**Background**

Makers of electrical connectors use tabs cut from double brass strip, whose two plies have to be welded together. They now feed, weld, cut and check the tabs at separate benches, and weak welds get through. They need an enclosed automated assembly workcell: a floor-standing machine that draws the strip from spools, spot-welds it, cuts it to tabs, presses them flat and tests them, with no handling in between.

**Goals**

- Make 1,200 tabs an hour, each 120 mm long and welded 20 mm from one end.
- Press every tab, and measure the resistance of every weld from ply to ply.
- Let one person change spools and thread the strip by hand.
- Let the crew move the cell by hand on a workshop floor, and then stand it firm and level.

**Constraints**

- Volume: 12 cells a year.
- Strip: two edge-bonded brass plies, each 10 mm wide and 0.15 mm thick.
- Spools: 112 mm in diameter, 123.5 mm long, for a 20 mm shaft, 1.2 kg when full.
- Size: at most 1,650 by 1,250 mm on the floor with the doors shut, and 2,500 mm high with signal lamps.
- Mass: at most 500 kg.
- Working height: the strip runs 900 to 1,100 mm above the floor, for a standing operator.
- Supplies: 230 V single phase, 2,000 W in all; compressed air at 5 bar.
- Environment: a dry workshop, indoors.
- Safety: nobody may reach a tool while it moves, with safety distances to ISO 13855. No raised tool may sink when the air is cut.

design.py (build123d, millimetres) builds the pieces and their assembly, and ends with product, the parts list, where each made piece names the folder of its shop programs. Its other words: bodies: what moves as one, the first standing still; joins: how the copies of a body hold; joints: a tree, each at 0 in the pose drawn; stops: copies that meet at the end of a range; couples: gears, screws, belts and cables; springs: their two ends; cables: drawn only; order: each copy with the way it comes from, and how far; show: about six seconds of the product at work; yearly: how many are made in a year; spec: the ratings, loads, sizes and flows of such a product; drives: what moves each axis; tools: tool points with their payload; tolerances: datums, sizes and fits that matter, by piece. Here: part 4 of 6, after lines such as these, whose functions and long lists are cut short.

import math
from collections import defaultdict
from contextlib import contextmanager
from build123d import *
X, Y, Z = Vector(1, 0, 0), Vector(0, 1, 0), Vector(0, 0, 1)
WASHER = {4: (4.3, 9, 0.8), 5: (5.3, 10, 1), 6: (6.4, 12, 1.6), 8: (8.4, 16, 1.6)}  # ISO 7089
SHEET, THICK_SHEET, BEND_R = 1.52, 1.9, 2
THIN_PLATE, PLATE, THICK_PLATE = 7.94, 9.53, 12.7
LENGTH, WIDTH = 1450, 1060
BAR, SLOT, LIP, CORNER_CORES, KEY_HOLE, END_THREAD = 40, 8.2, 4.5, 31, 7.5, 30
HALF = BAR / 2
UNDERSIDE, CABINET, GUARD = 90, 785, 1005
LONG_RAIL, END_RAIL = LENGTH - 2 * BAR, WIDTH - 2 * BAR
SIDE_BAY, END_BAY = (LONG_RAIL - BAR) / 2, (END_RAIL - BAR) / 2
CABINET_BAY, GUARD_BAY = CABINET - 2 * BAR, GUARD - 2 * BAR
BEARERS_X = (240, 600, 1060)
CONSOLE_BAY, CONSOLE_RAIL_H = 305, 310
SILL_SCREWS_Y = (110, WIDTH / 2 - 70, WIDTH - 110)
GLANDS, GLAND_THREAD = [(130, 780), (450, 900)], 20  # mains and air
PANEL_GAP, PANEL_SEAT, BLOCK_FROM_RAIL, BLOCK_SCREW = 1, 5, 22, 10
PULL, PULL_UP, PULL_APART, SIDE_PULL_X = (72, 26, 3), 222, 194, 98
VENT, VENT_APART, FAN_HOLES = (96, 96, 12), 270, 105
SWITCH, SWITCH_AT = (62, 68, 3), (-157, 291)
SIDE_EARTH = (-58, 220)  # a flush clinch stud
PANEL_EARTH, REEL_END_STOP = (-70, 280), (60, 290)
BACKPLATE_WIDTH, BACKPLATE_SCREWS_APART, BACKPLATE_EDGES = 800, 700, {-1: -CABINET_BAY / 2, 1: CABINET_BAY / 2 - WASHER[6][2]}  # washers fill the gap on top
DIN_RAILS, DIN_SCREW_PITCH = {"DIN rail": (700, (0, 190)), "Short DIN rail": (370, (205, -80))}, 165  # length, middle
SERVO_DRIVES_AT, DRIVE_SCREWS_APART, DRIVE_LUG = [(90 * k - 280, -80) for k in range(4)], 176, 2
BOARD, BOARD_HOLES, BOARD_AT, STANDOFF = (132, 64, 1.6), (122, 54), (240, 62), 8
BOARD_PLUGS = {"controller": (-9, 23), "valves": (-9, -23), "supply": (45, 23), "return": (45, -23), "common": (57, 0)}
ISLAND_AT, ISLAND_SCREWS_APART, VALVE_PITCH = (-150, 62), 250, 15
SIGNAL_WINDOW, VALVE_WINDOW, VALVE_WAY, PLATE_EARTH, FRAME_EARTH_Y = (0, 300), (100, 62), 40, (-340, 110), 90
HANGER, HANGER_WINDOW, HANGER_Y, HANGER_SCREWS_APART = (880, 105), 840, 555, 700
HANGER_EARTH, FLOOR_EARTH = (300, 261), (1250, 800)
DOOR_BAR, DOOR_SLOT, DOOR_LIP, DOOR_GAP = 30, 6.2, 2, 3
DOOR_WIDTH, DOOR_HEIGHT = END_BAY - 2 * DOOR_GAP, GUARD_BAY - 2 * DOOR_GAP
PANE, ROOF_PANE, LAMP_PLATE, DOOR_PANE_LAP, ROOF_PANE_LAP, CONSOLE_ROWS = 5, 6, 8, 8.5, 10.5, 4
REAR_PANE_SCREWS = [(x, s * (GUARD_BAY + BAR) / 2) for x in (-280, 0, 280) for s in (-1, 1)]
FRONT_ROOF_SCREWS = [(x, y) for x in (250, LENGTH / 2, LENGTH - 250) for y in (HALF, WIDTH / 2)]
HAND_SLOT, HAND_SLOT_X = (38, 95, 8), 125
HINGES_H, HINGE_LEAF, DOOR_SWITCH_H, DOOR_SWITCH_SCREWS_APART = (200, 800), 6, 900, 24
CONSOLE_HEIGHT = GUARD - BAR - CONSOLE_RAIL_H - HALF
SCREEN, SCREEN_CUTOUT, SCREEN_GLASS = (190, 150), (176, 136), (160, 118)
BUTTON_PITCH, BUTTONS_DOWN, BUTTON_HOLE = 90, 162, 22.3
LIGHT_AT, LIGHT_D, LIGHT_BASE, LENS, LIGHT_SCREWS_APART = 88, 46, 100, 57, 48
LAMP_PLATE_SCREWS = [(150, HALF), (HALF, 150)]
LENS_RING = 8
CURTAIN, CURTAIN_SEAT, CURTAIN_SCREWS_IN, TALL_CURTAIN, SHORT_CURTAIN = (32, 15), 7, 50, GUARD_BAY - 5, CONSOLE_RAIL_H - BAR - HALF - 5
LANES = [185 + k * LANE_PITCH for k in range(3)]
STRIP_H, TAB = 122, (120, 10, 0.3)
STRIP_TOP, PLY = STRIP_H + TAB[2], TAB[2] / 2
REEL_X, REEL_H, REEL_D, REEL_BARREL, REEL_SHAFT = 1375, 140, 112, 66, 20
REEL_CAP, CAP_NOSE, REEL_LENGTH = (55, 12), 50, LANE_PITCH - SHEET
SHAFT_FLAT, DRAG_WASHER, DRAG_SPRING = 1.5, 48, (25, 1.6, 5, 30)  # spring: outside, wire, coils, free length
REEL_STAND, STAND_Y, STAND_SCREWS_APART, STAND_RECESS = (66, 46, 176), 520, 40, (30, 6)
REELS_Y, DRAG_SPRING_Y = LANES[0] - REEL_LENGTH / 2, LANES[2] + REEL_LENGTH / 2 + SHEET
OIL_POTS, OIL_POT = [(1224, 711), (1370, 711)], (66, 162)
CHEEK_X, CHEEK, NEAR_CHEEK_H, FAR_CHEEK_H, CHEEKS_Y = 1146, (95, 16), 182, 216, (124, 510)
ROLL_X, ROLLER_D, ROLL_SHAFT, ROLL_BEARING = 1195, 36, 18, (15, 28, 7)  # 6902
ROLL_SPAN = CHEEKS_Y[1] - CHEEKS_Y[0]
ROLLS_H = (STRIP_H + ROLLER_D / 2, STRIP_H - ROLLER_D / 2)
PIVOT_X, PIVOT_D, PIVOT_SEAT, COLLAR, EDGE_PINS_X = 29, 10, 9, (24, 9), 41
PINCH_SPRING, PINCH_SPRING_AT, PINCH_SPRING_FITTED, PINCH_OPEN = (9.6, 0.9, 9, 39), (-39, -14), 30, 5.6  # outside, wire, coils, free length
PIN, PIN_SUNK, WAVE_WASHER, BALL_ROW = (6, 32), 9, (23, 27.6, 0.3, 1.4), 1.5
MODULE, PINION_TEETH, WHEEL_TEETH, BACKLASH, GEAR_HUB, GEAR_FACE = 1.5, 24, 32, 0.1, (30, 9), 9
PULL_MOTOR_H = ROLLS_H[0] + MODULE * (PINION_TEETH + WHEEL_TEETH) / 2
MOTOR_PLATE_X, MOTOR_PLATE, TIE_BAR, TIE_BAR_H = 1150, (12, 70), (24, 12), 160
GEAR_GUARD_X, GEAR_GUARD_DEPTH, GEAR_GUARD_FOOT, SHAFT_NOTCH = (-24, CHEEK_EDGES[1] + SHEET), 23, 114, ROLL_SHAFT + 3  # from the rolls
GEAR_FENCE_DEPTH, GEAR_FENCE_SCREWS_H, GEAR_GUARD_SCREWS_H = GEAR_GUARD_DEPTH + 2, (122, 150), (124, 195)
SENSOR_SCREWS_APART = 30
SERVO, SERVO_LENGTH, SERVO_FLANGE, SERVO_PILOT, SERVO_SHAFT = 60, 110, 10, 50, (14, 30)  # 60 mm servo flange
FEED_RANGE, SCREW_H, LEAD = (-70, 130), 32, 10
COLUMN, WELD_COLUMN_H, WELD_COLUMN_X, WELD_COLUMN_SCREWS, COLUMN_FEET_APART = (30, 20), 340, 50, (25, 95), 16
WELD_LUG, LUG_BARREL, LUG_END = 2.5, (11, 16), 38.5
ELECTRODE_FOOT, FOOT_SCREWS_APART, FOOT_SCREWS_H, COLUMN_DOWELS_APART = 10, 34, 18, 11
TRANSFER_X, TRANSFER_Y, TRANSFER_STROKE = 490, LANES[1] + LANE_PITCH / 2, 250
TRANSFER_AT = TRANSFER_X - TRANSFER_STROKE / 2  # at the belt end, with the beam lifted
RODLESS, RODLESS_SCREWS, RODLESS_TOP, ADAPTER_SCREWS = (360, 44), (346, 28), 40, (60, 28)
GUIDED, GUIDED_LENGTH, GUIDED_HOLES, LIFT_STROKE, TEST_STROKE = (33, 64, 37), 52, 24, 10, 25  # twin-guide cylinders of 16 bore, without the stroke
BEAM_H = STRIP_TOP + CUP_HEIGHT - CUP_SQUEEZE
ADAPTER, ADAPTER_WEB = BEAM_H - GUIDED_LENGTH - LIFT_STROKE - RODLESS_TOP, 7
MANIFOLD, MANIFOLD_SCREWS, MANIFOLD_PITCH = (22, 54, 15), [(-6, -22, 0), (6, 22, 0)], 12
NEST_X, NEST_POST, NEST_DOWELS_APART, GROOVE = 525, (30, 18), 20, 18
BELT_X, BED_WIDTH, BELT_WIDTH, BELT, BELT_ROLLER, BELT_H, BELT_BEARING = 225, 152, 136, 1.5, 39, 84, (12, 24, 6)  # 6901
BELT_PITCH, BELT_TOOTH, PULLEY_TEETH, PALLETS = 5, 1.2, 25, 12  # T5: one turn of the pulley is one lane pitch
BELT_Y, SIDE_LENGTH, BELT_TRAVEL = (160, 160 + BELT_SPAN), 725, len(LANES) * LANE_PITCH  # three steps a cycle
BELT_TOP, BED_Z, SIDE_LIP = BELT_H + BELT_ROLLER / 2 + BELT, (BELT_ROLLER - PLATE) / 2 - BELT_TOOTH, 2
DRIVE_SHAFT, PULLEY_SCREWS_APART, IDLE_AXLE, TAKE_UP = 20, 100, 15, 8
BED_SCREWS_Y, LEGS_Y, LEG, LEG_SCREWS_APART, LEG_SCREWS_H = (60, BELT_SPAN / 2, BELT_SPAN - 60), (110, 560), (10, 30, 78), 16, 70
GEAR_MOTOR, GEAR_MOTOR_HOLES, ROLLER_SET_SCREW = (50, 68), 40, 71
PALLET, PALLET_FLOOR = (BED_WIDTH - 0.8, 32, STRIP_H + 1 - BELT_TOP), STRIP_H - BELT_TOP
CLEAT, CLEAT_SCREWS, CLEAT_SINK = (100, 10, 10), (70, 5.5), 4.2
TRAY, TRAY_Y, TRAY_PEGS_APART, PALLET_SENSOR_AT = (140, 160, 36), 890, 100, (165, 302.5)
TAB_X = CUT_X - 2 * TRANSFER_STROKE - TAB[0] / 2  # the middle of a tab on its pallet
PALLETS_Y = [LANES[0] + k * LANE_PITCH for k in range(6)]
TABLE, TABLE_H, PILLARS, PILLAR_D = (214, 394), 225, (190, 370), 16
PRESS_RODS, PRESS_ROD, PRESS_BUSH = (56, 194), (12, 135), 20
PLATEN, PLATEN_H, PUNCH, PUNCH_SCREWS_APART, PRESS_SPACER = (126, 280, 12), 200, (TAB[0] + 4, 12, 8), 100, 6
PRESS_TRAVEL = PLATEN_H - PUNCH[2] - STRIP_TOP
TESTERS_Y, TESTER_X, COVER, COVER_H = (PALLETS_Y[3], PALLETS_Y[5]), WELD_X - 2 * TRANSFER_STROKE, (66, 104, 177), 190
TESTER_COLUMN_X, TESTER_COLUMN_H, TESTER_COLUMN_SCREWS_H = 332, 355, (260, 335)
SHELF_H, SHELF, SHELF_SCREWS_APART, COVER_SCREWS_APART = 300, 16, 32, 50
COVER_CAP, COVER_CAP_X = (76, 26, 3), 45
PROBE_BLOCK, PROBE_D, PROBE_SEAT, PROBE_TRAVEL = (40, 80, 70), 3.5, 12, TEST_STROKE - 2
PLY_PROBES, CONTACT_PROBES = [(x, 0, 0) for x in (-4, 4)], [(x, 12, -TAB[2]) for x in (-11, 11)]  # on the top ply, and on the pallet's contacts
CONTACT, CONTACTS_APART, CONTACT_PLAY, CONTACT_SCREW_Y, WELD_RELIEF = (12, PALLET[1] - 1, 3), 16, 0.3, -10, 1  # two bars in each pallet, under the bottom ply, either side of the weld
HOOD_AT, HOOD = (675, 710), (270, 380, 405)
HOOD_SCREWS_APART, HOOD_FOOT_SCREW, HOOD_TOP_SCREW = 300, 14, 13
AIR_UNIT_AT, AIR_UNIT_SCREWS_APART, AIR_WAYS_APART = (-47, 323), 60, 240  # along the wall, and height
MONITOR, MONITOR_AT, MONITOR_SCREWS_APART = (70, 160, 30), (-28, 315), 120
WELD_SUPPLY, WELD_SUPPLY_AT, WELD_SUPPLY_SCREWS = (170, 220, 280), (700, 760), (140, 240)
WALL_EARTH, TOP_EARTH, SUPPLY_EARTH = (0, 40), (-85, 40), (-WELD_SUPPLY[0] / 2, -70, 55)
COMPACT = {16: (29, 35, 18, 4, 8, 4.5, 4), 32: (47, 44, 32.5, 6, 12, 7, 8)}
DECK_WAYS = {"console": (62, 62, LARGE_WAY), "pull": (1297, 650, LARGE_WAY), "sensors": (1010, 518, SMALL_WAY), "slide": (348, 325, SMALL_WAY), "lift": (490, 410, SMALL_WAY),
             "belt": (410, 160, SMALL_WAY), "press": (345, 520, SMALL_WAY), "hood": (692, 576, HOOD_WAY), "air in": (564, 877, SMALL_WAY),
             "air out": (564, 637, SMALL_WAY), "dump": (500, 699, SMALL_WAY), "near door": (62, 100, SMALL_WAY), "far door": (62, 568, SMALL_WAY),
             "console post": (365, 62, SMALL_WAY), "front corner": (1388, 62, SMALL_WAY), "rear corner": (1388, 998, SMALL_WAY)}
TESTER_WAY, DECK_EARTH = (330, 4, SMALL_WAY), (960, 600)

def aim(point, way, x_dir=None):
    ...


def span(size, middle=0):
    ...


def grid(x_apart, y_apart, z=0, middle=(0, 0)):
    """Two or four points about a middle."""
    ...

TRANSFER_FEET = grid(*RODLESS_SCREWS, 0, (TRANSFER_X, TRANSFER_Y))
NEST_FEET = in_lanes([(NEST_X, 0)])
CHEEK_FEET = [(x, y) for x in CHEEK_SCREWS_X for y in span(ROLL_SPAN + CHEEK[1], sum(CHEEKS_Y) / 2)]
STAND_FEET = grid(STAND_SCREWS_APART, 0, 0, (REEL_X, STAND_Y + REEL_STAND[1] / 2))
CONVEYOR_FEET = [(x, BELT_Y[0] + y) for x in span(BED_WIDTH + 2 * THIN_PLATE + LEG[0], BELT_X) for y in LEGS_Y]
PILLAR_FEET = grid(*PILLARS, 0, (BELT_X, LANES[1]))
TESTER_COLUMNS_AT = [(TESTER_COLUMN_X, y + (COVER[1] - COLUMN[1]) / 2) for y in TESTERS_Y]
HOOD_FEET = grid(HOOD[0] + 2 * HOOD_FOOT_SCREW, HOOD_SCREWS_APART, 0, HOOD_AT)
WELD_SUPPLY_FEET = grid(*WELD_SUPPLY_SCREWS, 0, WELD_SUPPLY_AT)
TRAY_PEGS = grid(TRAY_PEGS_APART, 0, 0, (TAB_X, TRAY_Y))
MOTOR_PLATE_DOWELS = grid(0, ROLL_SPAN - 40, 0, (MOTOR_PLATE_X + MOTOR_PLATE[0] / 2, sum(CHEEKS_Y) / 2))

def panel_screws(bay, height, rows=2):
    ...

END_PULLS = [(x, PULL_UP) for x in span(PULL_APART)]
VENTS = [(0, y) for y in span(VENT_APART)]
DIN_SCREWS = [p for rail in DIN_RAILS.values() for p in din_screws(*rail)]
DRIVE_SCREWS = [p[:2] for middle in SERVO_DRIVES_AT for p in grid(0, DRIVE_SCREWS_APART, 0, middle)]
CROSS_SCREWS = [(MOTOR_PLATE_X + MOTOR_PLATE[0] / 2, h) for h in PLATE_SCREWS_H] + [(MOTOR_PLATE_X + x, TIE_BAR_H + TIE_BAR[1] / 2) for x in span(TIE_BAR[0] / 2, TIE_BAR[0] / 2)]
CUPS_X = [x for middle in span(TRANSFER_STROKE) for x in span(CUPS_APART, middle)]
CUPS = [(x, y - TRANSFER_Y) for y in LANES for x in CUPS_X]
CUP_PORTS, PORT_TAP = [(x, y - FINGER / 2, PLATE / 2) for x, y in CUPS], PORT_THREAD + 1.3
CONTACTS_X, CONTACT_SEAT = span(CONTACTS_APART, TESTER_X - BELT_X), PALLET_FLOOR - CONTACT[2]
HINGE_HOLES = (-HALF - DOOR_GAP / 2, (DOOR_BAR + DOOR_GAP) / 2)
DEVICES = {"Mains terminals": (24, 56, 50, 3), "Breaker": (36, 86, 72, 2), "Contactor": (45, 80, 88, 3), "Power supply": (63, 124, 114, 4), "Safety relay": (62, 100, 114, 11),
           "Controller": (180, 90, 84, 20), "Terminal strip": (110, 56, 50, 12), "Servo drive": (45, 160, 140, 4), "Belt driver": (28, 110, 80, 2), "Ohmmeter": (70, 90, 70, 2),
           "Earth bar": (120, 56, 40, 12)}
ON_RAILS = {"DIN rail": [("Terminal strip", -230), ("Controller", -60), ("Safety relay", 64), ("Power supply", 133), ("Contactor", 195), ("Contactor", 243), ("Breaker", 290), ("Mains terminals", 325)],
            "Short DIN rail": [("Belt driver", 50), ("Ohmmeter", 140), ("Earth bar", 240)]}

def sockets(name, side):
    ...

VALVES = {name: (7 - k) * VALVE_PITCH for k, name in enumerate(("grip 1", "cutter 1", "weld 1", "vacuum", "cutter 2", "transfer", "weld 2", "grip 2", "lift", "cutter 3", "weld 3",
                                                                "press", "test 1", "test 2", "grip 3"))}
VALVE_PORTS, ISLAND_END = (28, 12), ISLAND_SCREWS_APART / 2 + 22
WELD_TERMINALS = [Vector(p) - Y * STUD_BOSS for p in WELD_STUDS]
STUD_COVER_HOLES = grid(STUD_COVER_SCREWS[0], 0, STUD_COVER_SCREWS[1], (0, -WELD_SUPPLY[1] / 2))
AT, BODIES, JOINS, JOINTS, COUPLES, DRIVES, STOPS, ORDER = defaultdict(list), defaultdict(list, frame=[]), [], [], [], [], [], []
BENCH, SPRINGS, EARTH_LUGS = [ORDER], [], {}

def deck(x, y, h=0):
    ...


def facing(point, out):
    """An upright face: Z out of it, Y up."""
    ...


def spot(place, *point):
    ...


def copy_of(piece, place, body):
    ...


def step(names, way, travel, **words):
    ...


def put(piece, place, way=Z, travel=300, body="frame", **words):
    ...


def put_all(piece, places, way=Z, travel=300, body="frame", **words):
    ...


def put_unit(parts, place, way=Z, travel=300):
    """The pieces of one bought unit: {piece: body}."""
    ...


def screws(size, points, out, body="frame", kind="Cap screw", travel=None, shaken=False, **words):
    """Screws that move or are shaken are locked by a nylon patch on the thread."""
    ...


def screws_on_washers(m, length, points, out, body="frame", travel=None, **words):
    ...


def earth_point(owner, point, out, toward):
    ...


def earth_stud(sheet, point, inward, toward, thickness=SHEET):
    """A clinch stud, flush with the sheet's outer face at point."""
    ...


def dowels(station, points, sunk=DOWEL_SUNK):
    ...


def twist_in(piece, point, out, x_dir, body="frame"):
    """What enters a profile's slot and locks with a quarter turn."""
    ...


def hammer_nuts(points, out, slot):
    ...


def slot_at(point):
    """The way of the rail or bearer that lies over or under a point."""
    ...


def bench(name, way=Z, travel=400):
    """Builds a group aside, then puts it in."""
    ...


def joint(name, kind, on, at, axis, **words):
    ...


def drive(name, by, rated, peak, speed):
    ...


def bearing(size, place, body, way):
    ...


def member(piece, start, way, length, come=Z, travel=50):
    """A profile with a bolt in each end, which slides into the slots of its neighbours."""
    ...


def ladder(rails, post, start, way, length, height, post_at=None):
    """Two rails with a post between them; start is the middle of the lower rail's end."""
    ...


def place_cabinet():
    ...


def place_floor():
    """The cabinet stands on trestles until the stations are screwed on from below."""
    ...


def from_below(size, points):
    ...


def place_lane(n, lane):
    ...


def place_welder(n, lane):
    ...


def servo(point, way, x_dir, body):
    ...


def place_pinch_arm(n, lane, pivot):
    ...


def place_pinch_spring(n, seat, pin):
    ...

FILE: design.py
def place_roll_stand():
    near, far = CHEEKS_Y
    h, seats = ROLLS_H[0], [deck(ROLL_X + PINCH_SPRING_AT[0], lane + PINCH_SPRING_AT[1], MOTOR_PLATE[1]) for lane in LANES]
    joint("pull", "hinge", "frame", deck(ROLL_X, LANES[1], h), Y)
    with bench("roll stand"):
        put("Near cheek", Pos(deck(ROLL_X, near)))
        pivot = put("Pivot shaft", aim(deck(ROLL_X + PIVOT_X, near - PIVOT_SEAT + 0.2, ROLLS_H[1]), Y), Y, 20)
        for n, lane in enumerate(LANES, 1):
            place_pinch_arm(n, lane, pivot)
        with bench("pull roll", Y, ROLL_SPAN + 20):
            axle = put("Roll shaft", aim(deck(ROLL_X, near + ROLL_SPAN / 2, h), Y), body="pull")
            for lane in LANES:
                JOINS.append([put("Feed roller", aim(deck(ROLL_X, lane, h), -Y), Y, ROLL_SPAN + 20, "pull"), axle, "clamp"])
            wheel = put("Gear wheel", aim(deck(ROLL_X, far - 1, h), -Y, X), Y, 40, "pull")
            screws("M4x6", [deck(ROLL_X + ROLL_SHAFT / 2 + 6, far - 1 - GEAR_HUB[1] / 2, h)], X, "pull", "Set screw")
            for y, out in ((near, -Y), (far, Y)):
                JOINS.append([bearing("Roll", aim(deck(ROLL_X, y, h), out), "pull", out)[0], axle, "press"])
        with bench("motor plate", -X, 40):
            plate = put("Motor plate", Pos(deck(MOTOR_PLATE_X, near)))
            dowels(plate, [deck(*p) for p in MOTOR_PLATE_DOWELS])
            pins = put_all("Guide pin", [Pos(seat - Z * PIN_SUNK) for seat in seats], Z, 15)
            JOINS.extend([pin, plate, "press"] for pin in pins)
        for n, (seat, pin) in enumerate(zip(seats, pins), 1):
            place_pinch_spring(n, seat, pin)
        put("Tie bar", Pos(deck(MOTOR_PLATE_X + TIE_BAR[0] / 2, near, TIE_BAR_H)), -X, 40)
        screws("M5x20", [deck(x, near - CHEEK[1] + 6, h) for x, h in CROSS_SCREWS], -Y)
        with bench("far cheek", Y, 20):
            put("Far cheek", Pos(deck(ROLL_X, far)))
            put("Wave washer", aim(deck(ROLL_X, far + ROLL_BEARING[2], h), Y), -Y, 20)
        screws("M5x20", [deck(x, far + CHEEK[1] - 6, h) for x, h in CROSS_SCREWS], Y)
        motor = servo(deck(ROLL_X, far + CHEEK[1], PULL_MOTOR_H), -Y, X, "pull motor")
        hub = aim(deck(ROLL_X, far - 1, PULL_MOTOR_H), -Y, X) * Rot(0, 0, 180 / PINION_TEETH)
        AT["Servo rotor"][-1] = AT["Servo rotor"][-1] * Rot(0, 0, 180 / PINION_TEETH)
        pinion = put("Pinion", hub, -Y, 25, "pull motor")
        screws("M4x8", [spot(hub, SERVO_SHAFT[0] / 2 + 7.5, 0, GEAR_HUB[1] / 2)], hub.x_axis.direction, "pull motor", "Set screw")
        put("Gear guard", facing(deck(ROLL_X, far - GEAR_GUARD_DEPTH), -Y), Z, 80)
        screws("M3x6", [deck(ROLL_X + GEAR_GUARD_X[1], far + CHEEK[1] / 2, h) for h in GEAR_GUARD_SCREWS_H], X, shaken=True)
        put("Gear fence", facing(deck(ROLL_X, far - GEAR_FENCE_DEPTH), -Y), -X, 110)
        screws("M3x6", [deck(CHEEK_X - SHEET, far + CHEEK[1] / 2, h) for h in GEAR_FENCE_SCREWS_H], -X, shaken=True)
        sensors = [deck(MOTOR_PLATE_X + TIE_BAR[0] / 2, lane, TIE_BAR_H + TIE_BAR[1]) for lane in LANES]
        put_all("Strip sensor", [Pos(p) for p in sensors], Z, 60)
        screws("M4x16", [p + (0, y, 8) for p in sensors for y in span(SENSOR_SCREWS_APART)], Z)
    from_below("M6x20", CHEEK_FEET)
    joint("pull motor", "hinge", "frame", hub.position, Y)
    COUPLES.append({"follows": "pull motor", "drive": "pull", "ratio": -WHEEL_TEETH / PINION_TEETH, "between": [pinion, wheel]})
    drive("pull", motor, 1.6, 4.8, 1800)
    for n, lane in enumerate(LANES, 1):
        motor = servo(deck(MOTOR_PLATE_X + MOTOR_PLATE[0], lane, SCREW_H), -X, Y, f"feed screw {n}")
        JOINS.append([f"Coupling-{n}", motor[1], "clamp"])
        drive(f"feed {n}", motor, 700, 2100, 500)


def on_reel_axis(y, way=Y):
    return aim(deck(REEL_X, y, REEL_H), way, X)


def load_reels():
    def slip_on(piece, place, body, off):
        name = copy_of(piece, place, body)
        BENCH[-1].append({"put": [name], "path": [-Y * (off + 1), -X * 45, -Y * 250]})
        return name

    end = REELS_Y + CAP_NOSE
    for n, lane in reversed(list(enumerate(LANES, 1))):
        back = lane + REEL_LENGTH / 2
        pair = [slip_on("Drag washer", on_reel_axis(back), "frame", back + SHEET - end), slip_on("Reel", on_reel_axis(lane), f"reel {n}", back - end)]
        joint(f"reel {n}", "hinge", "frame", deck(REEL_X, lane, REEL_H), Y, holds_by=pair)
    slip_on("Reel cap", on_reel_axis(REELS_Y, -Y), "frame", CAP_NOSE)
    screws("M8x70", [deck(REEL_X, REELS_Y - REEL_CAP[1] + 8, REEL_H)], -Y, travel=200)


def place_pay_off():
    axis, r = deck(REEL_X, STAND_Y + REEL_STAND[1] / 2, REEL_H), REEL_SHAFT / 2
    with bench("pay-off"):
        put("Reel stand", Pos(axis - Z * REEL_H))
        put("Reel shaft", on_reel_axis(REELS_Y + CAP_NOSE), -Y, 60)
        screws("M8x20", [axis - X * (r - SHAFT_FLAT + 20)], -X, kind="Set screw", shaken=True)
        screws("M8x20", [axis + Z * (r + 20)], Z, kind="Set screw", shaken=True)
        put("Drag spring", on_reel_axis(DRAG_SPRING_Y), -Y, 360)
    from_below("M8x20", STAND_FEET)
    for point in OIL_POTS:
        step([copy_of("Oil pot", Pos(deck(*point)), "frame"), copy_of("Oil pot lid", Pos(deck(*point, OIL_POT[1])), "frame")], Z, 250)
    from_below("M8x20", OIL_POTS)


LIFTED_H = BEAM_H + LIFT_STROKE
MANIFOLD_AT = deck(TRANSFER_AT, LANES[1], LIFTED_H + PLATE)


def place_transfer():
    middle = deck(TRANSFER_AT, TRANSFER_Y)
    slide = step([copy_of("Rodless cylinder", Pos(deck(TRANSFER_X, TRANSFER_Y)), "frame"), copy_of("Rodless carriage", Pos(middle), "transfer")], Z, 60)
    screws("M5x40", [deck(x, y, 32) for x, y, _ in TRANSFER_FEET], Z)
    for n, foot in enumerate(NEST_FEET, 1):
        with bench(f"nest {n}"):
            dowels(put("Nest", Pos(deck(*foot))), [deck(*p) for p in grid(NEST_DOWELS_APART, 0, 0, foot)])
    from_below("M6x20", NEST_FEET)
    with bench("lift"):
        seat = middle + Z * (RODLESS_TOP + ADAPTER)
        lift = step([copy_of("Lift cylinder", Pos(seat), "transfer"), copy_of("Lift cylinder yoke", Pos(seat + Z * LIFT_STROKE), "lift")], Z, 300)
        put("Lift adapter", Pos(middle + Z * RODLESS_TOP), -Z, 20, "transfer")
        screws("M5x16", [seat + p for p in grid(0, GUIDED_HOLES, -ADAPTER_WEB)], -Z, "transfer", travel=45)
    screws("M5x16", [middle + p for p in grid(*ADAPTER_SCREWS, RODLESS_TOP + ADAPTER_WEB)], Z, "transfer", travel=45)
    with bench("beam"):
        beam = middle + Z * LIFTED_H
        put("Transfer beam", Pos(beam), body="lift")
        for x, y in CUPS:
            put_unit({"Cup stem": "lift", "Suction cup": "lift"}, Pos(beam + (x, y, 0)), -Z, 15)
        for piece, places in (("Vacuum fitting", CUPS_X[::3]), ("Vacuum tee", CUPS_X[1:3])):
            put_all(piece, [aim(beam + p, -Y, X * -p[0]) for p in CUP_PORTS if p[0] in places], -Y, 15, "lift")
        put("Vacuum manifold", Pos(MANIFOLD_AT) * Rot(0, 0, 180), Z, 20, "lift")
        screws("M4x25", [MANIFOLD_AT + p + Z * MANIFOLD[2] for p in MANIFOLD_SCREWS], Z, "lift")
    screws("M5x16", [beam + p for p in grid(0, GUIDED_HOLES, PLATE)], Z, "lift")
    joint("transfer", "slide", "frame", middle + Z * 20, X, range=[0, TRANSFER_STROKE])
    joint("lift", "slide", "transfer", beam, Z, range=[-LIFT_STROKE, 0])
    drive("transfer", slide, 157, 188, 300)
    drive("lift", lift, 100, 121, 200)


def pallet_places():
    """Six on top, under lanes and test heads, and six on their way back."""
    back = [Pos(deck(BELT_X, BELT_Y[1] + BELT_Y[0] - y, 2 * BELT_H - BELT_TOP)) * Rot(180, 0, 0) for y in PALLETS_Y]
    return {f"pallet {n}": place for n, place in enumerate([Pos(deck(BELT_X, y, BELT_TOP)) for y in PALLETS_Y] + back, 1)}


def pallet_pose(n, travel):
    """Where the belt has taken pallet n after so much travel: along its run, round the pulley, and back."""
    run, half_turn = BELT_Y[1] - PALLETS_Y[(n - 1) % len(PALLETS_Y)], PULLEY_TEETH * BELT_PITCH / 2
    if run > BELT_TRAVEL:
        return {f"pallet {n}": travel}
    return {f"pallet {n}.slide": min(travel, run, 2 * run + half_turn - travel), f"pallet {n}.turn": 180 * min(max(travel - run, 0) / half_turn, 1)}


def place_pallets():
    """The belt's cleats carry the pallets round."""
    for n, (name, place) in enumerate(pallet_places().items(), 1):
        up, ahead = place.z_axis.direction, place.y_axis.direction
        with bench(name, up, 30):
            put("Pallet", place, up, 30, name)
            put_all("Pallet contact", [place * Pos(x, 0, CONTACT_SEAT) for x in CONTACTS_X], up, 20, name)
            screws("M3x10", [spot(place, x, CONTACT_SCREW_Y, PALLET_FLOOR) for x in CONTACTS_X], up, name, "Countersunk screw")
        screws("M4x16", [spot(place, *p) for p in grid(CLEAT_SCREWS[0], 0, CLEAT_SCREWS[1], (0, PALLET[1] / 2 - CLEAT_SINK))], ahead, name)
        leading = {axis: value for k in range(1, 5) for axis, value in pallet_pose((n + k - 1) % PALLETS + 1, BELT_TRAVEL * (1 - k / 5)).items()}
        run, end = BELT_Y[1] - PALLETS_Y[(n - 1) % len(PALLETS_Y)], pallet_pose(n, BELT_TRAVEL)
        if name in end:
            joint(name, "slide", "frame", place.position, ahead, range=[0, BELT_TRAVEL], after=leading)
        else:
            back = min(end[f"{name}.slide"], 0)
            joint(name, "turn-slide", "frame", place.position - up * (BELT_TOP - BELT_H), ahead, about=-X, range={"slide": [back, run], "turn": [0, 180]},
                  after={**leading, f"{name}.slide": run, f"{name}.turn": 180 if back else 0})


def place_conveyor():
    near, far = span(BED_WIDTH, BELT_X)
    start, bed_h = BELT_Y[0], BELT_H + BED_Z
    driven, idle = (aim(deck(BELT_X, y, BELT_H), X, Z) for y in BELT_Y)
    with bench("conveyor"):
        drive_side = put("Conveyor drive side", Pos(deck(far, start, BELT_H)))
        rings = bearing("Belt", aim(deck(far, start, BELT_H), X), "belt", -X)
        with bench("drive roll", -X, 20):  # the floating bearing is pressed on while the shaft's bare end stands on the anvil
            axle = put("Drive shaft", driven, body="belt")
            pulley = put("Drive pulley", driven, -X, 180, "belt")
            screws("M5x8", [spot(driven, DRIVE_SHAFT / 2 + 8, 0, z) for z in span(PULLEY_SCREWS_APART)], Z, "belt", "Set screw")
            JOINS.append([bearing("Belt", aim(deck(near, start, BELT_H), -X), "belt", -X)[0], axle, "press"])
        JOINS.extend([a, b, "press"] for a, b in zip(rings, (axle, drive_side)))  # a sleeve backs the inner ring as the shaft goes in
        put("Idle axle", aim(deck(near, BELT_Y[1], BELT_H), X), -X, 20)
        screws_on_washers(8, 20, [deck(far + THIN_PLATE, BELT_Y[1], BELT_H)], X, kind="Hex screw")
        idler, _ = put_unit({"Idle pulley": "belt idler", "Idle pulley hub": "frame"}, idle, -X, 180)
        put("Conveyor bed", Pos(deck(BELT_X, start, bed_h)), -X, 180)
        screws("M4x16", [deck(far + THIN_PLATE, start + y, bed_h) for y in BED_SCREWS_Y], X)
        flange = aim(deck(far + THIN_PLATE, start, BELT_H), X, Z) * Rot(180, 0, 0)
        motor = put_unit({"Gear motor": "frame", "Gear motor shaft": "belt"}, flange, X, 40)
        screws("M4x12", [spot(flange, *p) for p in grid(GEAR_MOTOR_HOLES, GEAR_MOTOR_HOLES, -5)], X, travel=80, shaken=True)
        screws("M4x6", [spot(driven, 3.5 + 6, 0, ROLLER_SET_SCREW)], Z, "belt", "Set screw")
        belt, *_ = step([copy_of("Belt", Pos(driven.position), "frame"), *[copy_of("Belt cleat", place, name) for name, place in pallet_places().items()]], -X, 180)
        put("Conveyor side", Pos(deck(near - THIN_PLATE, start, BELT_H)), -X, 20)
        screws("M4x16", [deck(near - THIN_PLATE, start + y, bed_h) for y in BED_SCREWS_Y], -X)
        screws_on_washers(8, 20, [deck(near - THIN_PLATE, BELT_Y[1], BELT_H)], -X, kind="Hex screw")
        place_pallets()
        for s in (-1, 1):
            feet = [deck(*p) for p in CONVEYOR_FEET if s * (p[0] - BELT_X) > 0]
            put_all("Conveyor leg", [Pos(p) for p in feet], X * s, 20)
            screws("M5x16", [p + (s * LEG[0] / 2, y, LEG_SCREWS_H) for p in feet for y in span(LEG_SCREWS_APART)], X * s)
    from_below("M5x20", CONVEYOR_FEET)
    joint("belt", "hinge", "frame", driven.position, -X)
    joint("belt idler", "hinge", "frame", idle.position, -X)
    COUPLES.append({"follows": "belt idler", "drive": "belt", "between": [idler, pulley], "belt": belt})
    drive("belt", motor, 2, 6, 360)
    for n, lane in enumerate(LANES, 1):
        plies = step([copy_of(piece, Pos(deck(TAB_X, lane, h)), f"pallet {n}") for piece, h in (("Tab", STRIP_H), ("Tab top ply", STRIP_H + PLY))], Z, 30)
        JOINS.extend([[*plies, "glue"], [plies[0], f"Pallet-{n}", "rests"]])


def place_under_belt():
    put("Pallet sensor", Pos(deck(*PALLET_SENSOR_AT)), Z, 40)
    put("Sensor nut", aim(deck(*PALLET_SENSOR_AT, -PLATE), -Z), -Z, 30)
    screws("M4x8", [deck(*p) for p in TRAY_PEGS], Z)
    JOINS.append([put("Tab tray", Pos(deck(TAB_X, TRAY_Y)), Z, 30), "Deck-1", "rests"])

def place_press():
    middle, length = deck(BELT_X, LANES[1]), COMPACT[32][1] + 100
    top = PLATEN_H + PLATEN[2]
    with bench("press"):
        table = put("Press table", Pos(middle + Z * TABLE_H))
        JOINS.extend([bush, table, "press"] for bush in put_all("Press bush", [Pos(middle + p) for p in grid(*PRESS_RODS, TABLE_H)], Z, 20))
        cylinder = put_unit({"Press cylinder": "frame", "Press cylinder rod": "press"}, aim(middle + Z * (TABLE_H + length), -Z, Y), Z, 40)
        screws("M6x20", [middle + p for p in grid(COMPACT[32][2], COMPACT[32][2], TABLE_H - PLATE)], -Z, kind="Countersunk screw", shaken=True)
        put_all("Press rod", [Pos(middle + p) for p in grid(*PRESS_RODS, top)], Z, 60, "press")
        put("Press spacer", Pos(middle + Z * top), -Z, 20, "press")
        put("Platen", Pos(middle + Z * PLATEN_H), -Z, 20, "press")
        screws("M8x20", [middle + Z * (PLATEN_H + 8.5)], -Z, "press")
        screws("M6x20", [middle + p for p in grid(*PRESS_RODS, PLATEN_H)], -Z, "press")
        punches = [deck(TAB_X, lane, PLATEN_H - PUNCH[2]) for lane in LANES]
        put_all("Flattening punch", [Pos(p) for p in punches], -Z, 20, "press")
        screws("M3x10", [p + (x, 0, 3.5) for p in punches for x in span(PUNCH_SCREWS_APART)], -Z, "press")
        put_all("Pillar", [Pos(deck(*p)) for p in PILLAR_FEET], -Z, 40)
        screws("M6x20", [deck(x, y, TABLE_H) for x, y, _ in PILLAR_FEET], Z, kind="Countersunk screw", shaken=True)
    from_below("M6x20", PILLAR_FEET)
    joint("press", "slide", "frame", middle + Z * TABLE_H, -Z, range=[0, PRESS_TRAVEL], after={"transfer": TRANSFER_STROKE})
    drive("press", cylinder, 400, 483, 200)


def place_tester(n, y):
    test, axis, face = f"test {n}", deck(TESTER_X, y), COVER[1] / 2
    tip = SHELF_H - GUIDED_LENGTH - TEST_STROKE - PROBE_BLOCK[2]
    with bench(f"test head {n}"):
        put("Tester shelf", Pos(axis + Z * SHELF_H))
        cylinder = put_unit({"Guided cylinder": "frame", "Guided cylinder yoke": test}, aim(axis + Z * SHELF_H, -Z, X), -Z, 20)
        screws("M5x20", [axis + p for p in grid(0, GUIDED_HOLES, SHELF_H + SHELF - 6)], Z)
        holder = put("Probe block", Pos(axis + Z * tip), -Z, 20, test)
        screws_on_washers(5, 40, [axis + p for p in grid(0, GUIDED_HOLES, tip + 38)], -Z, test, travel=85)
        JOINS.extend([probe, holder, "press"] for probe in put_all("Test probe", [Pos(axis + Z * tip + p) for p in PLY_PROBES + CONTACT_PROBES], -Z, 20, test))
        put("Tester arm", Pos(axis + Y * (face + THICK_PLATE / 2)), Y, 20)
        screws("M6x25", [axis + (x, face + THICK_PLATE, SHELF_H + SHELF / 2) for x in span(SHELF_SCREWS_APART)], Y)
        foot = deck(*TESTER_COLUMNS_AT[n - 1])
        dowels(put("Tester column", Pos(foot), -Y, 120), [foot + p for p in grid(0, COLUMN_DOWELS_APART)])
        screws("M6x30", [deck(TESTER_COLUMN_X, y + face - COLUMN[1], h) for h in TESTER_COLUMN_SCREWS_H], -Y)
        cover = put("Tester cover", Pos(axis + (-COVER[0] / 2, 0, COVER_H)), -X, 90)
        JOINS.append([put("Cover cap", aim(axis + (COVER_CAP_X - COVER[0] / 2, 0, COVER_H + COVER[2]), Z, Y), Z, 20), cover, "snap"])
        screws("M5x10", [axis + (-COVER[0] / 2, side, SHELF_H + SHELF / 2) for side in span(COVER_SCREWS_APART)], -X, kind="Button screw")
    from_below("M6x20", grid(COLUMN_FEET_APART, 0, 0, TESTER_COLUMNS_AT[n - 1]))
    joint(test, "slide", "frame", axis + Z * SHELF_H, -Z, range=[0, PROBE_TRAVEL])  # the rest of the stroke squeezes the probes' springs
    drive(test, cylinder, 100, 121, 200)


AIR_WALL = facing(deck(HOOD_AT[0] - HOOD[0] / 2, HOOD_AT[1]), -X)
MONITOR_SEAT = facing(deck(HOOD_AT[0] + MONITOR_AT[0], HOOD_AT[1] - HOOD[1] / 2, MONITOR_AT[1]), -Y)


def place_hood():
    supply = put("Weld supply", Pos(deck(*WELD_SUPPLY_AT)), travel=450)
    screws("M5x10", [deck(x, y, 2) for x, y, _ in WELD_SUPPLY_FEET], Z, kind="Button screw")
    earth_point(supply, deck(*WELD_SUPPLY_AT) + SUPPLY_EARTH, -X, -Y)
    seats = [deck(*WELD_SUPPLY_AT) + p for p in WELD_TERMINALS]
    put_all("Weld lug", [aim(p, -Y, -Z) for p in seats], -Y, 20)
    screws_on_washers(8, 16, [p - Y * WELD_LUG for p in seats], -Y)
    put("Terminal cover", Pos(deck(*WELD_SUPPLY_AT)), -Y, 35)
    screws("M5x10", [deck(*WELD_SUPPLY_AT) + p - Y * 2 for p in STUD_COVER_HOLES], -Y, kind="Button screw")
    with bench("hood", travel=450):
        earth_stud(put("Hood top", Pos(deck(*HOOD_AT))), deck(HOOD_AT[0] + TOP_EARTH[0], HOOD_AT[1] + HOOD[1] / 2, TOP_EARTH[1]), -Y, Z)
        put("Weld monitor", MONITOR_SEAT, -Y, 20)
        screws("M5x12", [spot(MONITOR_SEAT, *p) for p in grid(0, MONITOR_SCREWS_APART, -SHEET)], Y, kind="Button screw")
        earth_stud(put("Hood air wall", AIR_WALL, -X, 40), spot(AIR_WALL, *WALL_EARTH, 0), X, -Y)
        put_all("Hood grommet", [AIR_WALL * Pos(*p) for p in grid(AIR_WAYS_APART, 0, 0, AIR_UNIT_AT)], -X, 15)
        put("Air service unit", AIR_WALL * Pos(*AIR_UNIT_AT, 0), -X, 40)
        screws("M5x10", [spot(AIR_WALL, *p) for p in grid(AIR_UNIT_SCREWS_APART, 0, -SHEET, AIR_UNIT_AT)], X, kind="Button screw")
        wall = facing(deck(HOOD_AT[0] + HOOD[0] / 2, HOOD_AT[1]), X)
        earth_stud(put("Hood wall", wall, X, 40), spot(wall, *WALL_EARTH, 0), -X, -Y)
        screws("4.2x9.5", [deck(*p) for p in grid(HOOD[0] - 2 * HOOD_TOP_SCREW, HOOD_SCREWS_APART, HOOD[2], HOOD_AT)], Z, kind="Tapping screw")
    screws("M5x10", [deck(x, y, SHEET) for x, y, _ in HOOD_FEET], Z, kind="Button screw")


BACKPLATE = facing((BEARERS_X[2] + HALF, WIDTH / 2, UNDERSIDE + CABINET / 2), X)
ISLAND = BACKPLATE * Pos(*ISLAND_AT, -THICK_SHEET) * Rot(0, 180, 0)


def place_hanger():
    face = facing((BEARERS_X[1] + HALF, HANGER_Y, UNDERSIDE + CABINET / 2), X)
    fixings = [spot(face, x, CABINET_BAY / 2, -HALF) for x in span(HANGER_SCREWS_APART)]
    hammer_nuts(fixings, -Z, Y)
    with bench("loom hanger", -Y, WIDTH):
        earth_stud(put("Loom hanger", face), spot(face, *HANGER_EARTH, -THICK_SHEET), X, -Y, THICK_SHEET)
        put("Hanger trim", face * Pos(*SIGNAL_WINDOW, 0), X, 10)
    screws("M6x12", [p - Z * THICK_SHEET for p in fixings], -Z)


def place_backplate():
    def fixings(height):
        return [spot(BACKPLATE, x, height, -HALF) for x in span(BACKPLATE_SCREWS_APART)]

    for s in (-1, 1):
        hammer_nuts(fixings(s * CABINET_BAY / 2), Z * -s, Y)
    with bench("backplate", -Y, WIDTH):
        plate = put("Backplate", BACKPLATE)
        put("Backplate trim", BACKPLATE * Pos(*SIGNAL_WINDOW, 0), X, 10)
        put("Backplate grommet", BACKPLATE * Pos(*VALVE_WINDOW, 0), X, 10)
        standoffs = put_all("Standoff", [BACKPLATE * Pos(*p) for p in grid(*BOARD_HOLES, -THICK_SHEET, BOARD_AT)], -X, 45)
        JOINS.extend([standoff, plate, "press"] for standoff in standoffs)
        put("Valve board", BACKPLATE * Pos(*BOARD_AT, STANDOFF - THICK_SHEET), X, 20)
        screws("M3x6", [spot(BACKPLATE, *p) for p in grid(*BOARD_HOLES, STANDOFF - THICK_SHEET + BOARD[2], BOARD_AT)], X)
        put("Valve island", ISLAND, -X, 45)
        screws("M5x10", [spot(BACKPLATE, *p) for p in grid(ISLAND_SCREWS_APART, 0, 0, ISLAND_AT)], X, kind="Button screw")
        rails = {piece: put(piece, BACKPLATE * Pos(*middle, 0), X, 20) for piece, (_, middle) in DIN_RAILS.items()}
        screws("4.2x9.5", [spot(BACKPLATE, *p, 1) for p in DIN_SCREWS], X, kind="Tapping screw")
        earth_point(plate, spot(BACKPLATE, *PLATE_EARTH, 0), X, Y)
        put("Earth nut", aim(spot(BACKPLATE, *PLATE_EARTH, -THICK_SHEET), -X), -X, 45)
        for piece, devices in ON_RAILS.items():
            for name, x in devices:
                JOINS.append([put(name, BACKPLATE * Pos(x, DIN_RAILS[piece][1][1], 0), Y, BACKPLATE_WIDTH), rails[piece], "clamp"])
        put_all("Servo drive", [BACKPLATE * Pos(*p, 0) for p in SERVO_DRIVES_AT], X, 20)
        screws("4.2x9.5", [spot(BACKPLATE, *p, DRIVE_LUG) for p in DRIVE_SCREWS], X, kind="Tapping screw")
    put_all("Washer M6", [Pos(p) for p in fixings(BACKPLATE_EDGES[1])], -X, 40)
    for s, edge in BACKPLATE_EDGES.items():
        screws("M6x12", fixings(edge - s * THICK_SHEET), Z * -s)
    earth_point("Deck-1", deck(*DECK_EARTH, -PLATE), -Z, -Y)
    on_frame = deck(BEARERS_X[2], FRAME_EARTH_Y, -PLATE - BAR)
    hammer_nuts([on_frame], -Z, Y)
    earth_point("frame", on_frame, -Z, X)


def place_door_switch(post_y):
    seat = facing(deck(BAR, post_y, DOOR_SWITCH_H), X)
    hammer_nuts([spot(seat, *p) for p in grid(0, DOOR_SWITCH_SCREWS_APART)], X, Z)
    put("Door switch", seat, X, 20)
    screws("M6x20", [spot(seat, *p) for p in grid(0, DOOR_SWITCH_SCREWS_APART, 12)], X)


def place_guard():
    ends = ("Sill", "Top end rail")
    with bench("guard rear"):
        ladder(("Rear guard rail",) * 2, "Guard middle post", deck(BAR, WIDTH - HALF, HALF), X, LONG_RAIL, GUARD_BAY)
    posts = put_all("Guard post", [Pos(deck(x, WIDTH - HALF)) for x in (HALF, LENGTH - HALF)], Z, GUARD + 10)
    for name, x in (("guard door end", HALF), ("guard reel end", LENGTH - HALF)):
        with bench(name, Z, GUARD + 10):
            ladder(ends, "Guard middle post", deck(x, BAR, HALF), Y, END_RAIL, GUARD_BAY)
        screws("M6x35", [deck(x, y, BAR - 13) for y in SILL_SCREWS_Y], Z)
    place_door_switch(WIDTH / 2)
    roof = put("Roof pane", Pos(deck(LENGTH / 2, WIDTH - BAR - END_BAY / 2, GUARD - HALF - SLOT / 2)), -Y, WIDTH)
    with bench("crossbar", -Y, WIDTH / 2):
        member("Crossbar", deck(BAR, WIDTH / 2, GUARD - HALF), X, LONG_RAIL)
    JOINS.extend([roof, rail, "rests"] for rail in ("Rear guard rail-2", "Top end rail-1", "Top end rail-2", "Crossbar-1"))
    posts += put_all("Guard post", [Pos(deck(x, HALF)) for x in (HALF, LENGTH - HALF)], Z, GUARD + 10)
    with bench("guard front", Z, GUARD + 10):
        member("Console rail", deck(BAR, HALF, CONSOLE_RAIL_H), X, CONSOLE_BAY)
        ladder(("Front guard rail",) * 2, "Console post", deck(BAR, HALF, HALF), X, LONG_RAIL, GUARD_BAY, CONSOLE_BAY + HALF)
    place_door_switch(HALF)
    caps = put_all("Post cap", [place * Pos(0, 0, GUARD) for place in AT["Guard post"]], Z, 20)
    JOINS.extend([cap, post, "press"] for cap, post in zip(caps, posts))
    for point in LAMP_PLATE_SCREWS:
        hammer_nuts([deck(*point, GUARD)], Z, slot_at(point))
    with bench("stack light", Z, 30):
        put("Lamp plate", Pos(deck(0, 0, GUARD)))
        tiers = [("Stack light pole", 0), ("Stack light cap", LIGHT_BASE + 3 * LENS)]
        for k, lens in enumerate(("Green lens", "Amber lens", "Red lens")):
            tiers += [("Lens ring", LIGHT_BASE + k * LENS), (lens, LIGHT_BASE + k * LENS + LENS_RING)]
        step([copy_of(piece, Pos(deck(LIGHT_AT, LIGHT_AT, GUARD + LAMP_PLATE + h)), "frame") for piece, h in tiers], Z, 20)
        under = [deck(*p) for p in grid(LIGHT_SCREWS_APART, 0, GUARD, (LIGHT_AT, LIGHT_AT))]
        screws("M4x20", [p + Z * (LAMP_PLATE + 5) for p in under], Z)
        put_all("Washer M4", [aim(p, -Z) for p in under], -Z, 15)
        put_all("Lock nut", [aim(p - Z * WASHER[4][2], -Z) for p in under], -Z, 15)
    screws_on_washers(6, 20, [deck(*p, GUARD + LAMP_PLATE) for p in LAMP_PLATE_SCREWS], Z)
    hammer_nuts([deck(*p, GUARD) for p in FRONT_ROOF_SCREWS], Z, X)
    put("Front roof pane", Pos(deck(0, 0, GUARD)), Z, 20)
    screws_on_washers(6, 16, [deck(*p, GUARD + PANE) for p in FRONT_ROOF_SCREWS], Z, kind="Button screw")


def place_light_curtains():
    """A sender and a receiver across each open side: the front, the gap under the console, and the reel end."""
    post, low = BAR + CONSOLE_BAY, (BAR + CONSOLE_RAIL_H - HALF) / 2
    pairs = {"Front curtain": (TALL_CURTAIN, aim(deck(post + BAR, HALF, GUARD / 2), X, -Y), aim(deck(LENGTH - BAR, HALF, GUARD / 2), -X, -Y)),
             "Console curtain": (SHORT_CURTAIN, aim(deck(BAR, HALF, low), X, -Y), aim(deck(post, HALF, low), -X, -Y)),
             "End curtain": (TALL_CURTAIN, aim(deck(LENGTH, HALF, GUARD / 2), X, Y), aim(deck(LENGTH, WIDTH - HALF, GUARD / 2), X, -Y))}
    for piece, (length, *seats) in pairs.items():
        for seat in seats:
            out, apart = seat.z_axis.direction, length - 2 * CURTAIN_SCREWS_IN
            hammer_nuts([spot(seat, *p) for p in grid(0, apart)], out, Z)
            put(piece, seat, out, 20)
            screws("M6x16", [spot(seat, *p) for p in grid(0, apart, CURTAIN_SEAT)], out)


def place_door(name, post_y, switch):
    """The door that hangs on the post at post_y, and shuts against the switch on the next post."""
    def at(along, h, x=DOOR_BAR / 2):
        return deck(x, post_y - HALF - DOOR_GAP - along, h)

    way, bottom, length = -Y, BAR + DOOR_GAP, DOOR_WIDTH - 2 * DOOR_BAR
    pins = [at(-DOOR_GAP / 2, h, -HINGE_LEAF) for h in HINGES_H]
    hammer_nuts([pin + way * HINGE_HOLES[0] + X * HINGE_LEAF for pin in pins], -X, Z)
    with bench(name, -X, 80):
        for h in (bottom + DOOR_BAR / 2, bottom + DOOR_HEIGHT - DOOR_BAR / 2):
            put("Door rail", facing(at(DOOR_BAR, h), way), Z, 20, name)
            screws("M6x16", [at(DOOR_BAR - DOOR_LIP, h)], -way, name, "Button screw")
            screws("M6x16", [at(DOOR_BAR + length + DOOR_LIP, h)], way, name, "Button screw")
            if h < GUARD / 2:
                face = facing(at(DOOR_WIDTH / 2, GUARD / 2), -X)
                pane = put("Door pane", face, Z, 20, name)
                JOINS.append([put("Door pull", face * Pos(HAND_SLOT_X, 0, PANE / 2), -X, 30, name), pane, "snap"])
        put_all("Door stile", [Pos(at(along, bottom)) for along in (DOOR_BAR / 2, DOOR_WIDTH - DOOR_BAR / 2)], Z, DOOR_HEIGHT + 10, name)
        stile = BODIES[name][-1]
        striker = twist_in("Door striker", at(DOOR_WIDTH - DOOR_BAR / 2, DOOR_SWITCH_H, DOOR_BAR), X, Y, name)
        JOINS.append([striker, stile, "clamp"])
        for pin in pins:
            twist_in("Door hammer nut", pin + way * HINGE_HOLES[1] + X * (HINGE_LEAF + DOOR_LIP), -X, Z, name)
            leaves = put_unit({"Hinge frame leaf": "frame", "Hinge door leaf": name}, aim(pin, -Z, X), -X, 20)
        screws("M5x12", [pin + way * HINGE_HOLES[1] for pin in pins], -X, name, "Countersunk screw")
    screws("M6x16", [pin + way * HINGE_HOLES[0] for pin in pins], -X, kind="Countersunk screw")
    joint(name, "hinge", "frame", pins[0], -Z, range=[0, 180])
    STOPS.extend([{"joint": name, "at": 0, "between": [striker, switch]}, {"joint": name, "at": 180, "between": leaves[::-1]}])


def hang_panel(name, middle, out, bay, height, thickness, posts, fit_out, rows=2):
    """Blocks in the slots of two posts, and the panel screwed to them. middle lies in the frame's outer face."""
    face = facing(Vector(middle) - out * (PANEL_SEAT - thickness), out)
    across, fixings = Z.cross(out), panel_screws(bay, height, rows)
    for s, post in zip((-1, 1), posts):
        for _, h, _ in fixings[:rows]:
            JOINS.append([twist_in("Panel block", Vector(middle) - out * HALF + across * s * bay / 2 + Z * h, across * -s, out), post, "clamp"])
    with bench(f"{name.lower()} {len(AT[name]) + 1}", out, 110):
        fit_out(put(name, face), face, out)
    if thickness == PANE:
        screws_on_washers(5, 16, [spot(face, *p) for p in fixings], out, kind="Button screw")
    else:
        screws("M5x10", [spot(face, *p) for p in fixings], out, kind="Button screw")
    return face


def posts_beside(middle, out, bay, pieces):
    """The copies of the posts left and right of an opening."""
    posts = {f"{piece}-{k}": place.position for piece in pieces for k, place in enumerate(AT[piece], 1)}
    sides = [Vector(middle) + Z.cross(out) * s * bay / 2 for s in (-1, 1)]
    return [min(posts, key=lambda name: math.hypot(posts[name].X - side.X, posts[name].Y - side.Y)) for side in sides]


def fit_button(cap, place, out, thickness):
    kind = "Stop" if cap == "Stop mushroom" else "Button"
    put_unit({f"{kind} collar": "frame", cap: "frame"}, place, out, 35)  # the cap's travel is left out
    put(f"{kind} contacts", place * Pos(0, 0, -thickness), -out, 50)


def fit_out_console(_, face, out):
    front, back, glass = put_unit({"Touch panel": "frame", "Touch panel back": "frame", "Touch glass": "frame"}, face, out, 60)
    JOINS.extend([[front, back, "glue"], [glass, front, "glue"]])  # one bought unit, closed by its maker
    for s in (-1, 1):
        JOINS.append([put("Panel clamp", face * Pos(0, s * (SCREEN_CUTOUT[1] / 2 - 0.3), -PANE) * Rot(0, 0, 90 - 90 * s), Z * s, 20), back, "clamp"])
    for k, cap in enumerate(("Start button", "Reset button", "Stop mushroom"), -1):
        fit_button(cap, face * Pos(k * BUTTON_PITCH, -BUTTONS_DOWN, 0), out, PANE)


def fit_out_panel(name, face, out):
    inserts = {"Switch panel": [("End pull", END_PULLS), ("Main switch", [SWITCH_AT])], "Side panel": [("Side pull", [(SIDE_PULL_X, PULL_UP)])], "Fan panel": [("Vent cover", VENTS)]}
    kind = name.rpartition("-")[0]
    for piece, points in inserts.get(kind, [("End pull", END_PULLS)]):
        JOINS.extend([insert, name, "snap"] for insert in put_all(piece, [face * Pos(*p, 0) for p in points], out, 90))
    earth_stud(name, spot(face, *(SIDE_EARTH if kind == "Side panel" else PANEL_EARTH), 0), -out, Z)
    if kind == "Stop panel":
        fit_button("Stop mushroom", face * Pos(*REEL_END_STOP, 0), out, SHEET)
    if name == "Fan panel-1":  # the air leaves through the rear one
        put_all("Fan", [face * Pos(*p, -SHEET) for p in VENTS], -out, 30)
        screws("M5x12", [spot(face, *p) for vent in VENTS for p in grid(FAN_HOLES, FAN_HOLES, 0, vent)], out, kind="Button screw")


def place_covers():
    place_door("near door", WIDTH / 2, "Door switch-2")
    place_door("far door", WIDTH - HALF, "Door switch-1")
    middle = deck(BAR + CONSOLE_BAY / 2, 0, GUARD - BAR - CONSOLE_HEIGHT / 2)
    posts = posts_beside(middle, -Y, CONSOLE_BAY, ("Guard post", "Console post"))
    faces = {"Console pane": hang_panel("Console pane", middle, -Y, CONSOLE_BAY, CONSOLE_HEIGHT, PANE, posts, fit_out_console, CONSOLE_ROWS)}
    (left, right), (front, rear) = span(SIDE_BAY + BAR, LENGTH / 2), span(END_BAY + BAR, WIDTH / 2)
    for x in (left, right):
        face = facing(deck(x, WIDTH, GUARD / 2), Y)
        hammer_nuts([spot(face, *p, 0) for p in REAR_PANE_SCREWS], Y, X)
        put("Rear pane", face, Y, 20)
        screws_on_washers(6, 16, [spot(face, *p, PANE) for p in REAR_PANE_SCREWS], Y, kind="Button screw")
    for name, x, y, out in (("End panel", 0, front, -X), ("Switch panel", 0, rear, -X), ("Stop panel", LENGTH, front, X), ("End panel", LENGTH, rear, X),
                            ("Side panel", left, 0, -Y), ("Fan panel", right, 0, -Y), ("Side panel", left, WIDTH, Y), ("Fan panel", right, WIDTH, Y)):
        middle, bay = (x, y, UNDERSIDE + CABINET / 2), END_BAY if out.X else SIDE_BAY
        faces.setdefault(name, hang_panel(name, middle, out, bay, CABINET_BAY, SHEET, posts_beside(middle, out, bay, ("Base post", "Base middle post")), fit_out_panel))
    return faces


place_cabinet()
for number, lane_y in enumerate(LANES, 1):
    place_lane(number, lane_y)
place_roll_stand()
place_pay_off()
place_under_belt()
place_conveyor()
place_transfer()
for number, lane_y in enumerate(LANES, 1):
    place_welder(number, lane_y)
place_press()
for number, head_y in enumerate(TESTERS_Y, 1):
    place_tester(number, head_y)
place_hood()
place_hanger()
place_backplate()
place_floor()
place_guard()
place_light_curtains()
FACES = place_covers()
load_reels()


# ---------------------------------------------------------------- cables and tubes

CABLES = []
POWER, SIGNAL, AIR, EARTH = "black rubber", "grey plastic", "#8fa6c0 plastic", "#7ab020 plastic"
TOP, BOTTOM, TUBE = 1, -1, 4
LOOM_Z, LOOM_X = spot(BACKPLATE, *SIGNAL_WINDOW, 0).Z, spot(BACKPLATE, 0, 0, 150).X


def cable(d, finish, *corners, moving=("frame", 0)):
    """A run through corners, rounded to four diameters where there is room. moving: the body that carries the first corners, and how many."""
    corners = [Vector(c) for c in corners]
    legs = [b - a for a, b in zip(corners, corners[1:])]
    through, last = [], len(legs) - 1
    for k, corner in enumerate(corners):
        body, before, after = moving[0] if k < moving[1] else "frame", legs[max(k - 1, 0)], legs[min(k, last)]
        room = min(before.length / (1 if k == 1 else 2), after.length / (1 if k == last else 2)) - 0.5
        reach = min(4 * d * math.tan(math.radians(before.get_angle(after) / 2)), room)
        ends = [(-reach, before.normalized()), (reach, after.normalized())] if reach > 0.1 else [(0, after.normalized())]
        through += [[body, corner + way * shift, way] for shift, way in ends]
    CABLES.append({"d": d, "finish": finish, "through": through})


def socket(name, side, k, copy=1):
    return spot(AT[name][copy - 1], *sockets(name, side)[k])


def board_plug(name):
    return spot(AT["Valve board"][0], *BOARD_PLUGS[name], BOARD[2])


def jumper(d, finish, start, end, *tail):
    """From socket to socket, in front of the devices. tail: corners before the start."""
    x = LOOM_X + 40 + 6 * (len(CABLES) % 8)
    cable(d, finish, *tail, start, (x, start.Y, start.Z), (x, end.Y, end.Z), end)


def lead(d, finish, end, *corners, **words):
    """From a device along corners, down under the deck, and through the backplate's window to a socket."""
    tier = len(CABLES) % 3 - 1
    drop, z, x = Vector(corners[-1]), LOOM_Z + 9 * tier, LOOM_X + 11 * tier + 11
    if drop.X > BEARERS_X[2]:
        way = [(drop.X, drop.Y, z + 20), (x + 30, end.Y, z - 25), (x + 30, end.Y, end.Z)]
    else:
        way = [(drop.X, drop.Y, z), (BEARERS_X[2] - HALF, end.Y, z), (x, end.Y, z), (x, end.Y, end.Z)]
    cable(d, finish, *corners, *way, end, **words)


def tube(valve, port, *corners, **words):
    """From a cylinder along corners, and down to its valve."""
    drop, end = Vector(corners[-1]), spot(ISLAND, VALVES[valve], 50, VALVE_PORTS[port])
    z = end.Z + 70 + 12 * port
    cable(TUBE, AIR, *corners, (drop.X, drop.Y, z + 60), (end.X - 70, end.Y, z), (end.X, end.Y, z), end, **words)


INPUTS = [socket(name, TOP, k) for name, count in (("Terminal strip", 11), ("Controller", 20)) for k in range(count)]


def signal(d, *corners, **words):
    """To the nearest free input."""
    end = min(INPUTS, key=lambda p: abs(p.Y - Vector(corners[-1]).Y))
    INPUTS.remove(end)
    lead(d, SIGNAL, end, *corners, **words)


SAFE_INPUTS = [socket("Safety relay", TOP, k) for k in range(DEVICES["Safety relay"][3])]


def safety_lead(*corners):
    lead(4, SIGNAL, SAFE_INPUTS.pop(0), *corners)


def wire_supply():
    (x, y), mouth, feed, past = GLANDS[0], UNDERSIDE - SHEET - 25, socket("Mains terminals", BOTTOM, 1), (WIDTH + BACKPLATE_WIDTH) / 2 + 30
    cable(9, POWER, (x, y, mouth), (x, y, 160), (x + 100, past, 160), (LOOM_X, past, 160), (LOOM_X, feed.Y, feed.Z), feed)
    for side, end in ((-12, socket("Mains terminals", TOP, 0)), (12, socket("Breaker", TOP, 0))):
        pole, window = spot(FACES["Switch panel"], SWITCH_AT[0] + side, SWITCH_AT[1] + 10, -80), end.Y - 30
        cable(9, POWER, pole, pole + X * 760, (1000, window, pole.Z), (LOOM_X, window, pole.Z), (LOOM_X, end.Y, end.Z), end)
    # A contactor switches from its top row to its bottom row: socket 0 the mains, socket 1 the belt's 24 V. Top socket 2 is its coil and mirror contact.
    for start, end in ((("Breaker", BOTTOM, 0), ("Contactor", TOP, 0, 2)), (("Contactor", BOTTOM, 0, 2), ("Contactor", TOP, 0)), (("Breaker", BOTTOM, 1), ("Power supply", BOTTOM, 3)),
                       (("Contactor", BOTTOM, 0), ("Servo drive", BOTTOM, 2, 4)), *[(("Servo drive", BOTTOM, 0, n + 1), ("Servo drive", BOTTOM, 2, n)) for n in (1, 2, 3)]):
        jumper(5.5, POWER, socket(*start), socket(*end))
    for start, end in ((("Power supply", TOP, 0), ("Terminal strip", TOP, 11)), (("Power supply", BOTTOM, 0), ("Safety relay", BOTTOM, 0)), (("Power supply", TOP, 3), ("Contactor", TOP, 1, 2)),
                       (("Contactor", BOTTOM, 1, 2), ("Contactor", TOP, 1)), (("Contactor", BOTTOM, 1), ("Belt driver", BOTTOM, 1)),
                       *[(("Safety relay", BOTTOM, n), ("Contactor", TOP, 2, n)) for n in (1, 2)], (("Safety relay", BOTTOM, 3), ("Controller", BOTTOM, 16)),
                       (("Terminal strip", BOTTOM, 10), ("Controller", BOTTOM, 1)), (("Controller", BOTTOM, 17), ("Belt driver", TOP, 0)),
                       (("Terminal strip", BOTTOM, 9), ("Ohmmeter", BOTTOM, 0)), (("Controller", BOTTOM, 13), ("Ohmmeter", BOTTOM, 1)),
                       *[(("Controller", BOTTOM, 4 * n - 1), ("Servo drive", TOP, 2, n)) for n in (1, 2, 3, 4)], *[(("Safety relay", BOTTOM, 3 + n), ("Servo drive", BOTTOM, 1, n)) for n in (1, 2, 3, 4)]):
        jumper(4, SIGNAL, socket(*start), socket(*end))
    jumper(4, SIGNAL, socket("Safety relay", BOTTOM, 10), board_plug("supply"))
    jumper(4, SIGNAL, socket("Controller", BOTTOM, 19), board_plug("common"))
    jumper(7, SIGNAL, socket("Controller", BOTTOM, 18), board_plug("controller"))
    for d, plug, up in ((7, "valves", 0), (4, "return", -10)):
        start, window, end = board_plug(plug), spot(BACKPLATE, VALVE_WINDOW[0], VALVE_WINDOW[1] + up, 50 - up), spot(ISLAND, -ISLAND_END, up, 28)
        cable(d, SIGNAL, start, (window.X, start.Y, start.Z), window, (end.X, window.Y, end.Z), end)
    for k, place in enumerate(AT["Fan"]):
        for pole, colour in enumerate(("red plastic", "black plastic")):
            jumper(1.6, colour, spot(place, 60, 4 * pole, -20), socket("Terminal strip", BOTTOM, 2 + 2 * k + pole))


def wire_earth():
    """One wire from each lug, and from each 230 V device, to a way of its own on the earth bar."""
    ways = [socket("Earth bar", side, k) for side in (TOP, BOTTOM) for k in range(DEVICES["Earth bar"][3])]
    jumper(3, EARTH, socket("Mains terminals", TOP, 2), ways.pop(0))
    jumper(3, EARTH, socket("Power supply", BOTTOM, 2), ways.pop(0))
    for n in (1, 2, 3, 4):
        jumper(3, EARTH, socket("Servo drive", BOTTOM, 3, n), ways.pop(0))
    for k, (owner, lug) in enumerate(EARTH_LUGS.items()):
        end, under_hood = ways.pop(0), owner.startswith(("Hood", "Weld supply"))
        tail = [spot(lug, 12, 0, 2.4), spot(lug, 32, 0, 2.4), spot(lug, 36, 0, 16 if under_hood else 60)]
        if under_hood:
            x, y, _ = DECK_WAYS["hood"]
            lead(3, EARTH, end, *tail, (tail[2].X, y - 8, tail[2].Z), (x + math.copysign(30 + 4 * k, tail[2].X - x), y - 8, tail[2].Z))
        elif tail[2].X > BEARERS_X[2]:
            jumper(3, EARTH, tail[2], end, *tail[:2])
        else:
            lead(3, EARTH, end, *tail)
